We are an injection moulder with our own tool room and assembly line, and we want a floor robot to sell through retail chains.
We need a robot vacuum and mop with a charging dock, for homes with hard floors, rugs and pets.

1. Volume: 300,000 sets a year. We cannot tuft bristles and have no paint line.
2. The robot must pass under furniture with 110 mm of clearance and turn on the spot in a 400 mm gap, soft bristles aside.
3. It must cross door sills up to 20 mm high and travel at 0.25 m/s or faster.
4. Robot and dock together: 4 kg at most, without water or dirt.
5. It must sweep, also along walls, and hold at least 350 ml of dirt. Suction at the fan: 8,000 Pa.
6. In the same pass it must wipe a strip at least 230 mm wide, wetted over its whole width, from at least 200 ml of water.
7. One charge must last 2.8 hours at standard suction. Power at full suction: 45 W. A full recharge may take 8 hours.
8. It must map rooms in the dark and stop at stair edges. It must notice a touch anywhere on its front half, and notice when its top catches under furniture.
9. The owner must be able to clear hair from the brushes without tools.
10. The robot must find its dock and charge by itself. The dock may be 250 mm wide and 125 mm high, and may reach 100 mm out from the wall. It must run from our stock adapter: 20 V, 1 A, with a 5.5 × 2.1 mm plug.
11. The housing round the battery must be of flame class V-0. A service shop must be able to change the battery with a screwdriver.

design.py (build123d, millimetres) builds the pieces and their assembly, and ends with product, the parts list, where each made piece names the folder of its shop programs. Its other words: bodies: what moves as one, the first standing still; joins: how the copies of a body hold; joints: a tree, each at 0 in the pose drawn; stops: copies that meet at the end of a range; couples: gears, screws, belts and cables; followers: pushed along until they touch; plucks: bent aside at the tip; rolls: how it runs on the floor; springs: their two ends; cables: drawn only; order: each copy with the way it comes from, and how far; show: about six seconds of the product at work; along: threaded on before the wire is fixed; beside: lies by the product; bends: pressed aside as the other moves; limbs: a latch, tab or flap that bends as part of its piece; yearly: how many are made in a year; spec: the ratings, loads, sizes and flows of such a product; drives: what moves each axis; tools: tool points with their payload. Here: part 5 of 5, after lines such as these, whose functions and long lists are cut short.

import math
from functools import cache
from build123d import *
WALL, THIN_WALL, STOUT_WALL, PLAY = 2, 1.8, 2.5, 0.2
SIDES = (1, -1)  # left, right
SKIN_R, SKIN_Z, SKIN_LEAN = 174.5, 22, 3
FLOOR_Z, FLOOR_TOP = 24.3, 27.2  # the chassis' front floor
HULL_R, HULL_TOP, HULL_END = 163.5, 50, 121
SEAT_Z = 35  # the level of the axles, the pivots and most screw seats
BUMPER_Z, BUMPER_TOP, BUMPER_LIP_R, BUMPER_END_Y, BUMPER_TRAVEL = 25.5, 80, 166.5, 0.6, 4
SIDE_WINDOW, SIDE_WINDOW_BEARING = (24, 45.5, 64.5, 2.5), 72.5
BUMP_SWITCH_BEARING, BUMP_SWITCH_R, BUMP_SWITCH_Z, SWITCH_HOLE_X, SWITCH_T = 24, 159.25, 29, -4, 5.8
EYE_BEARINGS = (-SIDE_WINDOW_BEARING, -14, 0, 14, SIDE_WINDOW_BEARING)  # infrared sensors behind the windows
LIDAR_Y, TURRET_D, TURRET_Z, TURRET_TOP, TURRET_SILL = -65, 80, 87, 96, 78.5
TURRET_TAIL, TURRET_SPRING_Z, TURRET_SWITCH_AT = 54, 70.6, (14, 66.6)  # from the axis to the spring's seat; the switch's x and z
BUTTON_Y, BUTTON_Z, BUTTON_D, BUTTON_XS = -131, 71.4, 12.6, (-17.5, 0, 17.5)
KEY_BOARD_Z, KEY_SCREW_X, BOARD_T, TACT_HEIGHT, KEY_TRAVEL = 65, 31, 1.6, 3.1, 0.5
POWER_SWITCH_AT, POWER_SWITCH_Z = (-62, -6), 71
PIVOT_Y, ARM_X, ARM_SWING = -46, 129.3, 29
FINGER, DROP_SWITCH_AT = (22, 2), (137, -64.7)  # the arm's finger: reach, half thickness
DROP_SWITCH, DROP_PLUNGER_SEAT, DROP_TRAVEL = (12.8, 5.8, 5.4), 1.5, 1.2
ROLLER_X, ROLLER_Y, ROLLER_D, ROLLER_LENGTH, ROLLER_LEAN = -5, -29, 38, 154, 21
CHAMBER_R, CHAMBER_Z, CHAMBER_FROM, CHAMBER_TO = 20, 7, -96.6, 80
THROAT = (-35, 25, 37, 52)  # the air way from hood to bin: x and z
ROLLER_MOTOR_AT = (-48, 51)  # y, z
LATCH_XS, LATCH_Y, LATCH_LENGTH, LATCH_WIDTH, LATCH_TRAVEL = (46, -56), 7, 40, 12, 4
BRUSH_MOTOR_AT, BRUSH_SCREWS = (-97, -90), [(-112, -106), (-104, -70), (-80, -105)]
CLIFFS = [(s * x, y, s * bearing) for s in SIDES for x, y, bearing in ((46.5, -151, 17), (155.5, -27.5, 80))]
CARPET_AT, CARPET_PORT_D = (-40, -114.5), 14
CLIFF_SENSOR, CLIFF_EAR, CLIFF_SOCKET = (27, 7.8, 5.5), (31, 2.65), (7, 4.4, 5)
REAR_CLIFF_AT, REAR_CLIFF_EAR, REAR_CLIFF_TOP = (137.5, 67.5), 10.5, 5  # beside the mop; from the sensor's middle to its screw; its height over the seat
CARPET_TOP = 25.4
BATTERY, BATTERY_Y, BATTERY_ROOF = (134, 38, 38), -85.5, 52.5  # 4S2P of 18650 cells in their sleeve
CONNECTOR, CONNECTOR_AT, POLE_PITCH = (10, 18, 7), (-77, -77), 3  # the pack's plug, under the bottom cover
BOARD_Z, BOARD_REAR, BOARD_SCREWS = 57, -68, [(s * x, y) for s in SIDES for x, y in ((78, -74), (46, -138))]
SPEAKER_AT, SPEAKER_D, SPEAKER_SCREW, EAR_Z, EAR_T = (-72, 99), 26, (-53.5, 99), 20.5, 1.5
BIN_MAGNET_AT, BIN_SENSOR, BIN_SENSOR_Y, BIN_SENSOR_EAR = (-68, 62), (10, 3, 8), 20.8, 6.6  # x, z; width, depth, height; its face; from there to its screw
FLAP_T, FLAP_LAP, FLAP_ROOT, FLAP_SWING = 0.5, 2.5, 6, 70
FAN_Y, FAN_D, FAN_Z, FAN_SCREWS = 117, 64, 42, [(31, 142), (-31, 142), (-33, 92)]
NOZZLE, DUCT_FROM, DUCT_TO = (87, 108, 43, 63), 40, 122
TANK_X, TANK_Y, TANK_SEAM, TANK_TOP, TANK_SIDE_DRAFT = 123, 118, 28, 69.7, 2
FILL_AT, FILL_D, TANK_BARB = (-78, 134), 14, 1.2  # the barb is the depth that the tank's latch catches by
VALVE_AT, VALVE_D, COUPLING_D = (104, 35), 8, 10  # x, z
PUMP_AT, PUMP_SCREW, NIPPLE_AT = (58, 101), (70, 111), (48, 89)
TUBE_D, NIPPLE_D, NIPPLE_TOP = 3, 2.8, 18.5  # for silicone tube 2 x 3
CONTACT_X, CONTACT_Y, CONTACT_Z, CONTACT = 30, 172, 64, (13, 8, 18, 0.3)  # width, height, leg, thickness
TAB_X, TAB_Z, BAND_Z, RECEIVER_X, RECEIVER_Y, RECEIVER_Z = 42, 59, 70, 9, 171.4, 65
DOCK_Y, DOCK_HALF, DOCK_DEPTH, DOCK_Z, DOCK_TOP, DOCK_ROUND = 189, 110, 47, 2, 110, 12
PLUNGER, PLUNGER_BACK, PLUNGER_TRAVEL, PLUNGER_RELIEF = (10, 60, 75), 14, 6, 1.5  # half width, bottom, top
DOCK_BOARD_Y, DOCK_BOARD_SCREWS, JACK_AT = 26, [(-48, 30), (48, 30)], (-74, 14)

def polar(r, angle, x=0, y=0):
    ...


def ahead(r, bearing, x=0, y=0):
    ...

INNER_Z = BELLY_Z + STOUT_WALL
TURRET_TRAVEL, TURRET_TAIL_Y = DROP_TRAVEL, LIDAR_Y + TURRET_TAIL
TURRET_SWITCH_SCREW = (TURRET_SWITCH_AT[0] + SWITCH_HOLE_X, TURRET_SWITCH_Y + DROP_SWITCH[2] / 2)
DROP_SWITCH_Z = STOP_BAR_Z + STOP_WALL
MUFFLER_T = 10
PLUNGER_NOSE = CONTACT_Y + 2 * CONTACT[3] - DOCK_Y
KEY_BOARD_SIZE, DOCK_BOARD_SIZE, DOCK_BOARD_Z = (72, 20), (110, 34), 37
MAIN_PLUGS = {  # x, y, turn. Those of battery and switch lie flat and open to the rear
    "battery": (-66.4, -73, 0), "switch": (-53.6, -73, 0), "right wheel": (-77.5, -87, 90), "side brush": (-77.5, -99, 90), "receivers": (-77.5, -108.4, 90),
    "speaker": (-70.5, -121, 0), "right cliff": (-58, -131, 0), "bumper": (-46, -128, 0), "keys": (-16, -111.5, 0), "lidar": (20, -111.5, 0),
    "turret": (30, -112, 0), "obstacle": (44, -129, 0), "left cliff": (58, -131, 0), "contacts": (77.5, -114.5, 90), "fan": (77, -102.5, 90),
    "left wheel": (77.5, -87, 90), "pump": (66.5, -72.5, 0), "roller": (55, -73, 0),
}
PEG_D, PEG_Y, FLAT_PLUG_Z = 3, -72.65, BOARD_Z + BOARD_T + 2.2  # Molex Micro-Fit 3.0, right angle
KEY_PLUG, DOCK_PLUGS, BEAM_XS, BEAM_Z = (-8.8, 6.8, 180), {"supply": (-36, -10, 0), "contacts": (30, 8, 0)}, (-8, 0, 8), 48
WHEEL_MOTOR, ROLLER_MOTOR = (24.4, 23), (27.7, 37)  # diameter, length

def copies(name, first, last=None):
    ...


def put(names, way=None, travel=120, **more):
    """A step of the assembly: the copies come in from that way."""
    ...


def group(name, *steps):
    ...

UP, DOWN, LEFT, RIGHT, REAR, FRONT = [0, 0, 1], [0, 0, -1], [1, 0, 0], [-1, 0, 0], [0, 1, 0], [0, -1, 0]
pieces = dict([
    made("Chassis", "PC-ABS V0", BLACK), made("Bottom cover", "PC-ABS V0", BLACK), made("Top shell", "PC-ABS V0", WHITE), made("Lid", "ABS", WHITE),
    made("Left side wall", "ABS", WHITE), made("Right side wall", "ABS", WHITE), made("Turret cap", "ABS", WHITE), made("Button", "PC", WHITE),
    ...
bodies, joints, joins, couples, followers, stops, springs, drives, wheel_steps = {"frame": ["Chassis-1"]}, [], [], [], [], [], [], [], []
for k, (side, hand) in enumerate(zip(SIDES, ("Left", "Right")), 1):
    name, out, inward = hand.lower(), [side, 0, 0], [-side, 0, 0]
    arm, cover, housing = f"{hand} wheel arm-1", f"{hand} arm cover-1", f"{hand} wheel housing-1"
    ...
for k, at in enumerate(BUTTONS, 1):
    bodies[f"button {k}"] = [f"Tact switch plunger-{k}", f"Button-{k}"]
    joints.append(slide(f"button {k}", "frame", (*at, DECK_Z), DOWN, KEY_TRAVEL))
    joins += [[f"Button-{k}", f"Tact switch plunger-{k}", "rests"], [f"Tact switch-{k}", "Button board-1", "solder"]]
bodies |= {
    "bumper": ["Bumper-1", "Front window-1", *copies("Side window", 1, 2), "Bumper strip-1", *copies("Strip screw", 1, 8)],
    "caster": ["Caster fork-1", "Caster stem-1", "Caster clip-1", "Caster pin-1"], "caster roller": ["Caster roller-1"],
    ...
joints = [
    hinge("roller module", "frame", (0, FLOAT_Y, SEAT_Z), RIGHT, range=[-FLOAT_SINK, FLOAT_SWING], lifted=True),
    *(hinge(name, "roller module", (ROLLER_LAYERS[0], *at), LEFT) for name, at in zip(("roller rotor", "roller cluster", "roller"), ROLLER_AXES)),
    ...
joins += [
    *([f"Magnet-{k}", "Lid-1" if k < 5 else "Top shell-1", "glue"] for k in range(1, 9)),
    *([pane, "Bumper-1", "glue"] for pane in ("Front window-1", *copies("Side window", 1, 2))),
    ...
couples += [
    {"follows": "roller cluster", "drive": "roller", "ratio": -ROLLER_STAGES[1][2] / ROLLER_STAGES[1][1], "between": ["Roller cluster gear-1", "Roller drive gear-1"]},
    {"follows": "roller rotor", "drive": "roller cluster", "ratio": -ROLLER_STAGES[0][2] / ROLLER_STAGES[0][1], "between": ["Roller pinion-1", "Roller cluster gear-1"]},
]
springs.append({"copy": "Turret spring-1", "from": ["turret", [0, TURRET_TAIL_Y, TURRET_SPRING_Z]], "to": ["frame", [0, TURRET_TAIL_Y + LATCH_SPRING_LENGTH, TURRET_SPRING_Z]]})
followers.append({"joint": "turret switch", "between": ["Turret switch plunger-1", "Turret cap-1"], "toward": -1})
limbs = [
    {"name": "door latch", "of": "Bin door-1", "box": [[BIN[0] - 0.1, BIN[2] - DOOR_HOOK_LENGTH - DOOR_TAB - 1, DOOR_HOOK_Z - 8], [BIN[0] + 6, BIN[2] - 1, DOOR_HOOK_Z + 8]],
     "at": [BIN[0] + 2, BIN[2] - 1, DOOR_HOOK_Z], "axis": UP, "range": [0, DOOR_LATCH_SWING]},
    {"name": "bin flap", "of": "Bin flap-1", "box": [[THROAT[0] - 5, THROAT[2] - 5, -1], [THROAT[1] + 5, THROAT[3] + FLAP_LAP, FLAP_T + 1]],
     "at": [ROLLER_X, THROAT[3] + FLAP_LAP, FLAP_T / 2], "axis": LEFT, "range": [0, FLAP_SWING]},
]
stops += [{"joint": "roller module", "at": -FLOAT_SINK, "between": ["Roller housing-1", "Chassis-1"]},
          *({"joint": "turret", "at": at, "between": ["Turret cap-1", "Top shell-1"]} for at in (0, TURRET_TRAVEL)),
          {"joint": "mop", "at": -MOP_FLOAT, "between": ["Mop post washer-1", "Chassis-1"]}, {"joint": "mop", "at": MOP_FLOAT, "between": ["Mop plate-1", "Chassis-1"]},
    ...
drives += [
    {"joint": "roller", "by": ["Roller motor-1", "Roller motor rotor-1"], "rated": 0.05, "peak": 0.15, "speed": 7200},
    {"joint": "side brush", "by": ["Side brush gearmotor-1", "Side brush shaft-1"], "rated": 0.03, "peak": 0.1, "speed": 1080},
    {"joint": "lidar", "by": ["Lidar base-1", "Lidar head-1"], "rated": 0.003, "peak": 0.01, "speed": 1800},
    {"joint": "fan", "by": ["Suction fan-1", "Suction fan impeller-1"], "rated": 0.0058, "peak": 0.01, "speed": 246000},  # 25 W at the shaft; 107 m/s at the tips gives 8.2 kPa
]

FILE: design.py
def cable(d, finish, *points, leaves=UP, arrives=DOWN, on="frame"):
    """A lead through the points, the last of which lies on the body named."""
    ways = [leaves, *((Vector(c) - Vector(b)).normalized() + (Vector(b) - Vector(a)).normalized() for a, b, c in zip(points, points[1:], points[2:])), arrives]
    through = [["frame", [round(v, 1) for v in p], [round(v, 2) for v in Vector(way).normalized()]] for p, way in zip(points, ways)]
    through[-1][0] = on
    return {"d": d, "finish": finish, "through": through}


def pair(d, colour, *points, apart=None, **ends):
    """Two leads side by side: one of that colour, and the black one that closes its circuit. A negative distance swaps them."""
    middle = cable(d, colour, *points, **ends)["through"]
    across, leads = Vector(middle[0][2]).cross(Vector(middle[1][2])), ([], [])
    for body, at, way in middle:
        across = (across - Vector(way) * across.dot(Vector(way))).normalized()
        for lead, s in zip(leads, SIDES):
            lead.append([body, [round(v, 2) for v in Vector(at) + across * (s * (apart or d + 0.2) / 2)], way])
    return [{"d": d, "finish": finish, "through": lead} for finish, lead in zip((colour, RETURN_LEAD), leads)]


def plug(use):
    return (*MAIN_PLUGS[use][:2], BOARD_Z + BOARD_T)


def along_rim(start, end, z):
    steps = math.ceil(abs(end - start) / 14)
    return [(*ahead(HULL_R - 9, start + (end - start) * k / steps), z) for k in range(steps + 1)]


def rearward(side, z):
    """The way between the roller module and a mudguard, and on round the bin well."""
    return [(side * x, y, z) for x, y in ((99, -55), (99, -10), (99, 38), (104, 64))]


def eye(bearing):
    """The last point of an obstacle sensor's lead, and the way in which it arrives."""
    return (*ahead(HULL_R - 5.6, bearing), HULL_TOP + 7), [*ahead(1, bearing), -0.6]

def battery_way(pole):
    """From the pack's end through the connector, and up behind the main board to its plug."""
    x, z = CONNECTOR_AT[0] + pole * POLE_PITCH, FLOOR_Z - CONNECTOR[2] / 2
    end, front, rear = -BATTERY[0] / 2, CONNECTOR_AT[1] - CONNECTOR[1] / 2, CONNECTOR_AT[1] + CONNECTOR[1] / 2
    plug_x = plug("battery")[0] + pole * POLE_PITCH
    return [*((*polar(end - x, angle, end, front - 1), z) for angle in (270, 225, 180)), *((x, y, z) for y in (front + 4, rear - 4, rear)), (x, rear + 5, z + 2.2),
            (x, rear + 7.4, z + 8), (x, rear + 8, 42), (x + 1, rear + 16, 50), ((x + plug_x) / 2, rear + 23, 55), (plug_x - 1, rear + 19.5, FLAT_PLUG_Z - 0.7),
            (plug_x, BOARD_REAR + 11, FLAT_PLUG_Z), (plug_x, BOARD_REAR - 2, FLAT_PLUG_Z)]


def switch_way(pole):
    """From its plug, in a loop under the deck, to a terminal of the power switch."""
    (x, y), plug_x, wide = POWER_SWITCH_AT, plug("switch")[0] + pole * POLE_PITCH / 2, pole * 1.2
    return [(plug_x, BOARD_REAR - 2, FLAT_PLUG_Z), (plug_x, BOARD_REAR + 11, FLAT_PLUG_Z), (x + 6 + wide, -40, 56), (x + 12 + wide, y - 6, 48), (x + 9 + wide, y + 13 + wide, 47),
            (x - 6, y + 19 + wide, 47), (x - 20 - wide, y + 10 + wide, 48), (x - 18 - wide, y - 11, 53), (x - 7 + pole * 2, y - 17 - wide * 2, 56), (x + pole * 3.5, y - 10, 56.5),
            (x + pole * 3.5, y - 2.4, 56.5)]


def in_dock(*points):
    return [(x, DOCK_Y + y, z) for x, y, z in points]


EYE_WAYS = ([(44.5, -133, 65), (40, -145, 65), *along_rim(8, -62, 65), (*ahead(HULL_R - 10, -69.5), 61.5)],
            [(44.5, -133, 65), (40, -145, 63.5), *along_rim(8, -6, 63.5), (*ahead(HULL_R - 10.5, -12), 61)],
            [(44.5, -133, 65), (38, -145, 63), (18, -149.5, 62), (5, -152, 60.5)],
            [(44, -133, 65), (40, -146, 63)],
            [(50, -130, 66), (68, -134, 65), *along_rim(34, 62, 65), (*ahead(HULL_R - 10, 69.5), 61.5)])

# The mains adapter and its cord are left out
# Supply: the dock takes 20 V, 1 A from its adapter and feeds the two contacts through a 2 A fuse. A BQ24650 on the main board starts by itself,
#   also into a flat pack, and charges at 0.93 A up to 16.8 V: 14.8 V, 5.2 Ah, with its own protection and a thermistor on the white lead.
# VM, 14.8 V, 3 A at work and 8 A with every drive at its limit: pack, 10 A fuse, power switch. The switch cuts every drive; there is no emergency stop.
#   A DRV8870 bridge limits each brushed motor: wheels 1.3 A, roller 2 A, side brush 0.5 A. The controller reads the last two currents and stops a jam.
#   The wheels' leads also carry encoder and wheel drop switch, which stops the wheels. Fan, 2.5 A at most: its own driver, with PWM and speed lines.
# 5 V, 2 A, TPS54202 from VM, switched by the controller: lidar, its motor and the pump (a low-side MOSFET each), and the speaker's amplifier.
# 3.3 V, 2 A, TPS54202 from the dock or the pack, off under 12.2 V: the Linux module, which reads the lidar and carries the Wi-Fi, the controller, gyroscope,
#   encoders, buttons, bumper and turret switches, and the cliff, carpet, obstacle, docking and bin sensors, each on an input of the controller.
#   The bin sensor shares the receivers' plug. Without the bin's magnet before it, the controller stops the fan and every drive.
# The leads of buttons, bin sensor, turret and power switch lie in loops, so that they are plugged in with the top shell tipped up on its rear edge.
# Where a plug has more than two poles, the further cores run with the coloured lead
POWER_LEAD, SIGNAL_LEAD, RETURN_LEAD, TUBE = "red plastic", "white plastic", "black plastic", "clear"
cables = [
    *(cable(1.8, colour, *battery_way(pole), leaves=RIGHT, arrives=FRONT) for pole, colour in zip((1, 0, -1), (POWER_LEAD, SIGNAL_LEAD, RETURN_LEAD))),
    *(cable(1.8, POWER_LEAD, *switch_way(pole), leaves=REAR, arrives=REAR) for pole in SIDES),
    *pair(0.8, SIGNAL_LEAD, plug("turret"), (31, -109, 66), (33.5, -98, 68.5), (36, -62, 68.5), (34, -35, 68), (50, -12, 65), (56, 8, 64), (45, 15, 64), (35, 6, 65),
          (28, TURRET_SWITCH_SCREW[1] + 1, TURRET_SWITCH_AT[1]), (TURRET_SWITCH_AT[0] + DROP_SWITCH[0] / 2, TURRET_SWITCH_SCREW[1], TURRET_SWITCH_AT[1]), arrives=RIGHT),
    *pair(0.8, SIGNAL_LEAD, plug("receivers"), (-81, -103, 68), (-95, -76, 70.5), *rearward(-1, 69)[:2], (-93, 5, 68), (-80, 8.5, 66.5), (-50, 7, 65), (-44, 13, 64),
          (-50, 19, 62.5), (BIN_MAGNET_AT[0] + BIN_SENSOR[0] / 2, BIN_SENSOR_Y - BIN_SENSOR[1] / 2, BIN_MAGNET_AT[1]), arrives=RIGHT),
    *pair(1.2, POWER_LEAD, plug("roller"), (51, -70, 70), (37, -61, 66), (33, -52, 61), (CHAMBER_TO - ROLLER_MOTOR[1], ROLLER_MOTOR_AT[0], 58), arrives=LEFT, on="roller module"),
    *pair(1, POWER_LEAD, plug("side brush"), (-86.5, -95.5, 69), (BRUSH_MOTOR_AT[0] + 2, BRUSH_MOTOR_AT[1] - 2, SEAT_Z + 27)),
    *pair(1.2, SIGNAL_LEAD, plug("lidar"), (15, -106, 66), (8, LIDAR_Y - 31, 66), arrives=REAR),
    *pair(1, SIGNAL_LEAD, plug("keys"), (-20, -111.5, 67), (-38, -111.5, 69.5), (-60, -111, 70), (-68, -116, 70), (-60, -121, 70), (-38, -117, 70), (-14, -117, 69.5),
          (KEY_PLUG[0], BUTTON_Y + KEY_PLUG[1], KEY_BOARD_Z + BOARD_T + 0.6), arrives=[0, -1, -0.5]),
    *pair(1.3, POWER_LEAD, plug("fan"), (81, -99, 70.5), (96, -74, 70), *rearward(1, 70), (94, 89, 70), (55, 97, 69.5), (17.7, FAN_Y - 7, 68), arrives=[-1, 0.4, 0]),
    *pair(1, POWER_LEAD, plug("pump"), (71, -74, 67), (91, -70, 67), *rearward(1, 64)[:3], (104, 64, 48), (97, 86, 37), (62, 94, 36), (PUMP_AT[0] - 16, PUMP_AT[1] - 2, INNER_Z + 15),
          arrives=[-0.5, 0.3, -1]),
    *pair(1, SIGNAL_LEAD, plug("speaker"), (-73, -118, 68), (-84, -104, 70.5), (-92, -69, 69), *rearward(-1, 63)[:3], (-104, 64, 55), (-94, 91, 40), (SPEAKER_AT[0] - 12, SPEAKER_AT[1], INNER_Z + 8)),
    *pair(0.8, SIGNAL_LEAD, plug("right cliff"), (-62, -136, 65), (-68, -140, 56), (-60, -133, 42), (-44, -118, 37), (*CARPET_AT, CARPET_TOP)),
    *pair(0.8, SIGNAL_LEAD, plug("bumper"), (-49, -133, 66), (-59, -143, 63), (*ahead(HULL_R - 4.5, -BUMP_SWITCH_BEARING), 48), (*ahead(HULL_R - 4.5, -BUMP_SWITCH_BEARING), BUMP_SWITCH_Z + SWITCH_T)),
    *pair(0.8, SIGNAL_LEAD, plug("bumper"), (-44, -133, 66), (-39, -145, 67), *along_rim(-8, 16, 67), (*ahead(HULL_R - 5.5, BUMP_SWITCH_BEARING - 0.5), 54),
          (*ahead(HULL_R - 4.5, BUMP_SWITCH_BEARING), BUMP_SWITCH_Z + SWITCH_T)),
    *(lead for bearing, way in zip(EYE_BEARINGS, EYE_WAYS) for lead in pair(0.8, SIGNAL_LEAD, plug("obstacle"), *way, eye(bearing)[0], arrives=eye(bearing)[1])),
    cable(TUBE_D, TUBE, (VALVE_AT[0], TANK_Y + 5, VALVE_AT[1]), (101, 131.5, 33.7), (93.5, 136.5, 30.5), (84, 138, 27), (74, 138, SKIN_Z + THIN_WALL + TUBE_D / 2), leaves=REAR, arrives=RIGHT),
    cable(TUBE_D, TUBE, (VALVE_AT[0], TANK_Y - 8, VALVE_AT[1]), (100.9, 102.4, 34), (93.4, 98.8, 31.4), (85, 99.6, 28.6), (PUMP_AT[0] + 19, PUMP_AT[1], INNER_Z + 14),
          leaves=FRONT, arrives=RIGHT),
    cable(TUBE_D, TUBE, (PUMP_AT[0] + 19, PUMP_AT[1], INNER_Z + 6), (84.9, 99, 22.1), (88.2, 94.2, 28.4), (84.9, 89.4, 34.6), (77, 87, 37.2), (67.5, 86.8, 35.8), (58.5, 87.8, 32),
          (51, 88.7, 26.2), (*NIPPLE_AT, NIPPLE_TOP), leaves=LEFT),
    *pair(1.4, POWER_LEAD, *in_dock((JACK_AT[0], DOCK_DEPTH - 13, JACK_AT[1]), (-66, 18, 16), (-45, 15, 24), (DOCK_PLUGS["supply"][0], DOCK_BOARD_Y, DOCK_BOARD_Z + DOCK_PLUGS["supply"][1])),
          leaves=FRONT, arrives=REAR),
]
for side, name, pole in zip(SIDES, ("left", "right"), (POWER_LEAD, RETURN_LEAD)):
    front_cliff, side_cliff = (spot[:2] for spot in CLIFFS if spot[0] * side > 0)
    dock_way = [(33.5, 17.5, 45.5), (42, 15.5, 49), (44.5, 20, 55), (39, 24, 59), (32, 20.5, 61)] if side > 0 else [(22, 17, 42), (-18, 14, 42), (-30, 20, 55)]
    cables += [
        *pair(1.2, POWER_LEAD, plug(f"{name} wheel"), (side * 83, -83, 67), (side * 101, -67, 62), (side * (ARM_X - WHEEL_MOTOR[1] - 0.6), PIVOT_Y, SEAT_Z + WHEEL_MOTOR[0] / 2 - 0.5),
              arrives=[0, 0.5, -1], on=f"{name} arm"),
        *pair(0.8, SIGNAL_LEAD, plug(f"{name} wheel"), (side * 84, -82, 68), (side * 108, -79, 62), (side * 128, -78, 55), (side * 135, -74, 53.5),
              (side * DROP_SWITCH_AT[0], DROP_SWITCH_AT[1] - DROP_SWITCH[1] / 2, DROP_SWITCH_Z + 3), arrives=REAR),
        *pair(0.8, SIGNAL_LEAD, plug(f"{name} cliff"), (side * 57.5, -137, 65), (side * 54, -148.5, 58), (side * 47.5, -151, 38), (*front_cliff, FLOOR_Z + CLIFF_SOCKET[2])),
        *pair(0.8, SIGNAL_LEAD, plug(f"{name} cliff"), (side * 64, -132, 65), *along_rim(side * 33, side * 75, 58.5), (side * 153.5, -31.5, 51), (side * 155.3, -28, 39), (*side_cliff, FLOOR_Z + CLIFF_SOCKET[2])),
        *pair(0.8, SIGNAL_LEAD, plug(f"{name} cliff"), (side * 64, -132, 65), *along_rim(side * 33, side * 103, 58.5), (*ahead(HULL_R - 1, side * 109), 58.5), (side * 145, 64, 52),
              (side * 138.5, 67.5, 38), (side * REAR_CLIFF_AT[0], REAR_CLIFF_AT[1], EAR_Z + REAR_CLIFF_TOP)),
        cable(1.4, pole, plug("contacts"), (81, -107, 67), (94, -80, 67), *rearward(1, 67), (94, 91, 68), (46, 102, 68.5), (32, 122, 68),
              *([(30, 142, 67)] if side > 0 else [(15, 144, 67), (-20, 145, 66)]), (side * CONTACT_X, CONTACT_Y - CONTACT[2], CONTACT_Z), arrives=[0, 1, -0.2]),
        *pair(0.8, SIGNAL_LEAD, plug("receivers"), (-80, -103, 68), (-93, -76, 69), *rearward(-1, 66), (-94, 88, 65), (-46, 100, 66), (-30, 125, 67), (side * 6 - 9, 150, 66),
              (side * RECEIVER_X, RECEIVER_Y - 6, RECEIVER_Z), arrives=REAR),
        cable(1.2, pole, *in_dock((DOCK_PLUGS["contacts"][0], DOCK_BOARD_Y, DOCK_BOARD_Z + DOCK_PLUGS["contacts"][1]), *dock_way, (side * CONTACT_X, PLUNGER_BACK, PLUNGER[1] + 1.8),
                                        (side * CONTACT_X, PLUNGER_NOSE + CONTACT[2], CONTACT_Z - 0.4)), leaves=FRONT, arrives=FRONT, on=f"{name} plunger"),
    ]

order = [
    *wheel_steps,
    group("caster roller", put("Caster roller-1"), put("Caster pin-1", LEFT, 40)),
    group("caster", put("Caster fork-1"), put("Caster stem-1", UP, 20), put("@caster roller", DOWN, 30)),
    group("roller module", put("Roller housing-1"), put(copies("Comb", 1, 2), DOWN, 50), put("Roller gear case-1", LEFT, 20), put(copies("Case screw", 1, 2), LEFT, 30),
          put(["Drive bearing outer ring-1", "Drive bearing inner ring-1"], LEFT, 25), put(["Roller motor-1", "Roller motor rotor-1"], path=[[-15, 0, 0], [0, -25, 25]]),
          put(copies("Roller motor washer", 1, 2), LEFT, 25), put(copies("Roller motor screw", 1, 2), LEFT, 25),
          put("Roller drive gear-1", LEFT, 25), put("Cluster pin-1", LEFT, 20), put("Roller pinion-1", LEFT, 20),
          put("Roller cluster gear-1", LEFT, 20), put("Roller gear cover-1", LEFT, 20), put(copies("Gear cover screw", 1, 3), LEFT, 20),
          put(copies("Latch spring", 1, 2), DOWN, 20), put(copies("Guard latch", 1, 2), DOWN, 20), put(copies("Latch washer", 1, 4), UP, 60),
          put(copies("Latch screw", 1, 4), UP, 60)),
    group("end cap", put("Roller end cap-1"), put(["Idle bearing outer ring-1", "Idle bearing inner ring-1"], LEFT, 10)),
    group("idle plug", put("Roller pin-1"), put("Roller idle plug-1", LEFT, 20)),
    group("roller", put("Roller core-1"), put(["Roller blades-1"], in_place="poured"), *(put(f"Bristle row-{k}", UP if k < 3 else DOWN, 30) for k in range(1, 5)),
          put("Roller drive plug-1", LEFT, 20), put("@idle plug", RIGHT, 20), put("@end cap", RIGHT, 20)),
    group("guard", put("Roller guard-1"), put("Guard lip-1", DOWN, 10)),
    group("side brush", put("Side brush hub-1"), put(copies("Bristle tuft", 1, 3), DOWN, 20), put("Side brush-1", in_place="poured")),
    group("fan", put(["Suction fan-1", "Suction fan impeller-1"]), put("Fan duct-1", LEFT, 20), put("Muffler-1", LEFT, 20)),
    group("battery", put("Battery-1"), put("Battery pad-1", UP, 10)),
    group("button board", put("Button board-1"), *(put([f"Tact switch-{k}", f"Tact switch plunger-{k}"], UP, 10) for k in (1, 2, 3))),
    group("top", put("Top shell-1"), put(copies("Magnet", 5, 8), DOWN, 50), put(["Turret switch-1", "Turret switch plunger-1"], DOWN, 50),
          put("Turret switch screw-1", DOWN, 50), put("Turret spring-1", DOWN, 50), put("Turret cap-1", DOWN, 70), put(copies("Turret washer", 1, 3), UP, 30),
          put(copies("Turret screw", 1, 3), UP, 30), put(["Left side wall-1", "Right side wall-1"], DOWN, 60),
          put(copies("Deck screw", 1, 4), UP, 30), put(copies("Button", 1, 3), DOWN, 50), put("@button board", DOWN, 50), put(copies("Button board screw", 1, 2), DOWN, 50),
          put("Power switch-1", UP, 30), put(copies("Docking receiver", 1, 2), path=[[0, -6, 0], [0, 0, -50]]), put(copies("Receiver screw", 1, 2), DOWN, 50),
          put("Bin sensor-1", DOWN, 50), put("Bin sensor screw-1", DOWN, 50), put(copies("Charging contact", 1, 2), REAR, 25), put(copies("Contact screw", 1, 2), DOWN, 50)),
    group("bumper", put("Bumper-1"), put("Front window-1", FRONT, 20),
          *(put(f"Side window-{k}", [*ahead(1, s * SIDE_WINDOW_BEARING), 0], 20) for k, s in enumerate(SIDES, 1))),
    group("filter", put("Filter-1"), put("Filter seal-1", REAR, 15)),
    group("bin door", put("Bin door-1"), put("Door seal-1", FRONT, 35), put("@filter", FRONT, 25), put("Bin gasket-1", REAR, 10)),
    group("bin", put("Dust bin-1"), put("Bin magnet-1", FRONT, 10), put("Bin flap-1", REAR, 60), put("Bin handle-1", UP, 15), put("Handle pin-1", LEFT, 20),
          put("Handle pin-2", RIGHT, 20), put("@bin door", REAR, 35), put("Door pin-1", UP, 20), put("Door pin-2", DOWN, 20)),
    group("tank", put("Tank base-1"), put("Water tank-1", UP, 20), put("Tank latch-1", DOWN, 15), put("Tank valve-1", FRONT, 15), put("Fill plug-1", UP, 15)),
    *(group(f"mop post {k}", put(f"Mop post-{k}"), put(f"Mop magnet-{k + 2}", DOWN, 10), put(f"Mop spring-{k}", UP, 20)) for k in (1, 2)),
    group("mop", put("Mop plate-1"), put(copies("Mop magnet", 1, 2), UP, 10), put(copies("Hook tape", 1, 3), DOWN, 10), put("Mop pad-1", DOWN, 10), put("Pad strip-1", FRONT, 15)),
    group("lid", put("Lid-1"), put(copies("Magnet", 1, 4), DOWN, 10)),
    *(group(f"plunger {k}", put(f"Contact plunger-{k}"), put(f"Dock contact-{k}", DOWN, 20), put(f"Dock contact screw-{k}", DOWN, 20)) for k in (1, 2)),
    group("dock window", put("Dock window-1"), put("@plunger 1", REAR, 60), put("@plunger 2", REAR, 60), put("Beam baffle-1", REAR, 30)),
    group("dock", put("Dock shell-1"), put("Dock socket-1", REAR, 30), put("Socket nut-1", FRONT, 60), put("Dock board-1", FRONT, 40),
          put(copies("Dock board screw", 1, 2), FRONT, 40), put(copies("Plunger spring", 1, 2), FRONT, 60), put("@dock window", FRONT, 40), put("Dock front-1", FRONT, 40),
          put(copies("Dock screw", 1, 6), REAR, 70), put(copies("Dock foot", 1, 4), DOWN, 10)),

    put("Chassis-1"), put("Water rail-1", DOWN), put("@mop post 1", DOWN), put("@mop post 2", DOWN), put(copies("Mop post washer", 1, 2), UP),
    put(copies("Mop post screw", 1, 2), UP),
    put(copies("Cliff sensor", 1, 4), DOWN), put("Carpet sensor-1", DOWN), put("@caster", DOWN), put("Caster clip-1", path=[[-6, 0, 0], [0, 0, 60]]),
    put("Battery connector-1", DOWN), *(put([f"Bumper switch-{k}", f"Bumper switch lever-{k}"], UP) for k in (1, 2)), put(copies("Bumper switch screw", 1, 2), UP),
    put("@roller module", UP), put("Bellows-1", UP), put("@left wheel module", UP), put("@right wheel module", UP),
    put(["Left wheel housing-1", "Right wheel housing-1"], UP), put(copies("Housing screw", 1, 6), UP), put(copies("Arm spring", 1, 2), UP),
    *(put([f"Wheel drop switch-{k}", f"Wheel drop switch plunger-{k}"], UP) for k in (1, 2)),
    put(["Side brush gearmotor-1", "Side brush shaft-1"], UP), put(copies("Gearmotor screw", 1, 3), UP),
    put(["Speaker-1", "Water pump-1"], UP), put(["Speaker screw-1", "Pump screw-1"], UP),
    put(copies("Rear cliff sensor", 1, 2), UP), put(copies("Rear cliff screw", 1, 2), UP),
    put("Water coupling-1", REAR), put("Fan seat-1", UP), put("Fan gasket-1", UP), put("@fan", UP), put(copies("Fan screw", 1, 3), UP),
    put(copies("Bumper spring", 1, 2), UP), put(copies("Spring screw", 1, 2), UP), put(copies("Obstacle sensor", 1, 5), UP),
    put("Main board-1", UP), put(copies("Board screw", 1, 4), UP), put(["Lidar base-1", "Lidar head-1"], UP), put(copies("Lidar screw", 1, 4), UP),
    put("@top", UP), put(copies("Shell screw", 1, 8), UP),
    put("@bumper", FRONT, 200), put("Bumper strip-1", DOWN), put(copies("Strip screw", 1, 8), DOWN),
    put("@battery", DOWN), put("Bottom cover-1", DOWN), put(copies("Cover screw", 1, 6), DOWN),
    put("@roller", path=[[-4.25, 0, 0], [0, 0, -60]]),
    put("@guard", DOWN, aside={piece: [-side * LATCH_TRAVEL, 0, 0] for side, name in zip(SIDES, ("left", "right")) for piece in bodies[f"{name} latch"]}),
    put("@side brush", DOWN), put("@bin", UP), put("Cleaning tool-1", UP), put("@lid", UP), put("@tank", REAR), put("@mop", DOWN), put("@dock", REAR),
]

product = {
    "name": "Robot vacuum and mop with charging dock",
    "yearly": 300000,
    "pieces": pieces, "bodies": bodies, "joins": joins, "joints": joints, "stops": stops, "couples": couples, "followers": followers,
    "springs": springs, "limbs": limbs, "drives": drives,
    "bends": [*([leaf, "Bumper-1"] for leaf in (*copies("Bumper spring", 1, 2), *copies("Bumper switch lever", 1, 2))), ["Bumper switch lever-2", "Front window-1"], ["Bellows-1", "Roller housing-1"],
              *([tuft, "Roller guard-1"] for tuft in copies("Bristle tuft", 1, 3))],
    "plucks": [[row, comb] for row in copies("Bristle row", 1, 4) for comb in (*copies("Comb", 1, 2), "Roller housing-1")],
    "rolls": {"along": FRONT, "wheels": [["left wheel", "Tyre-1"], ["right wheel", "Tyre-2"], ["caster roller", "Caster roller-1"]]},
    "tools": [{"on": "Water tank-1", "at": [0, 138, 45], "payload_kg": 0.22}, {"on": "Dust bin-1", "at": [0, 45, 40], "payload_kg": 0.1}],
    "beside": ["Dock shell-1"],
    "cables": cables,
    "order": order,
    "show": [
        {"move": {"button 2": KEY_TRAVEL}, "seconds": 0.2},
        {"move": {"button 2": 0}, "seconds": 0.2},
        {"move": {"lidar": 720, "side brush": 720, "roller": 1440, "fan": 2880}, "seconds": 1.2, "steady": True},
        {"move": {"roll": 300, "lidar": 2160, "side brush": 2160, "roller": 4320, "fan": 8640}, "seconds": 3, "steady": True},
        {"move": {"bumper": BUMPER_TRAVEL, "turret": TURRET_TRAVEL}, "seconds": 0.3},
        {"move": {"roll": 0, "bumper": 0, "turret": 0, "lidar": 2880, "side brush": 2880, "roller": 5760, "fan": 11520}, "seconds": 2},
    ],
    "spec": {"grams": 3550, "volts": 14.8, "watts": 45, "run_hours": 2.8, "flows": [
        {"of": "air", "in": [ROLLER_X, ROLLER_Y + CHAMBER_R - 4, THROAT[2] + 7], "out": [DUCT_TO - MUFFLER_T - 3, sum(NOZZLE[:2]) / 2, sum(NOZZLE[2:]) / 2],
         "open": {"bin flap": FLAP_SWING}, "bore": 8},
        {"of": "water", "in": [*FILL_AT, TANK_TOP - 10], "out": [VALVE_AT[0], TANK_Y - 7, VALVE_AT[1]], "bore": 2}]},
}
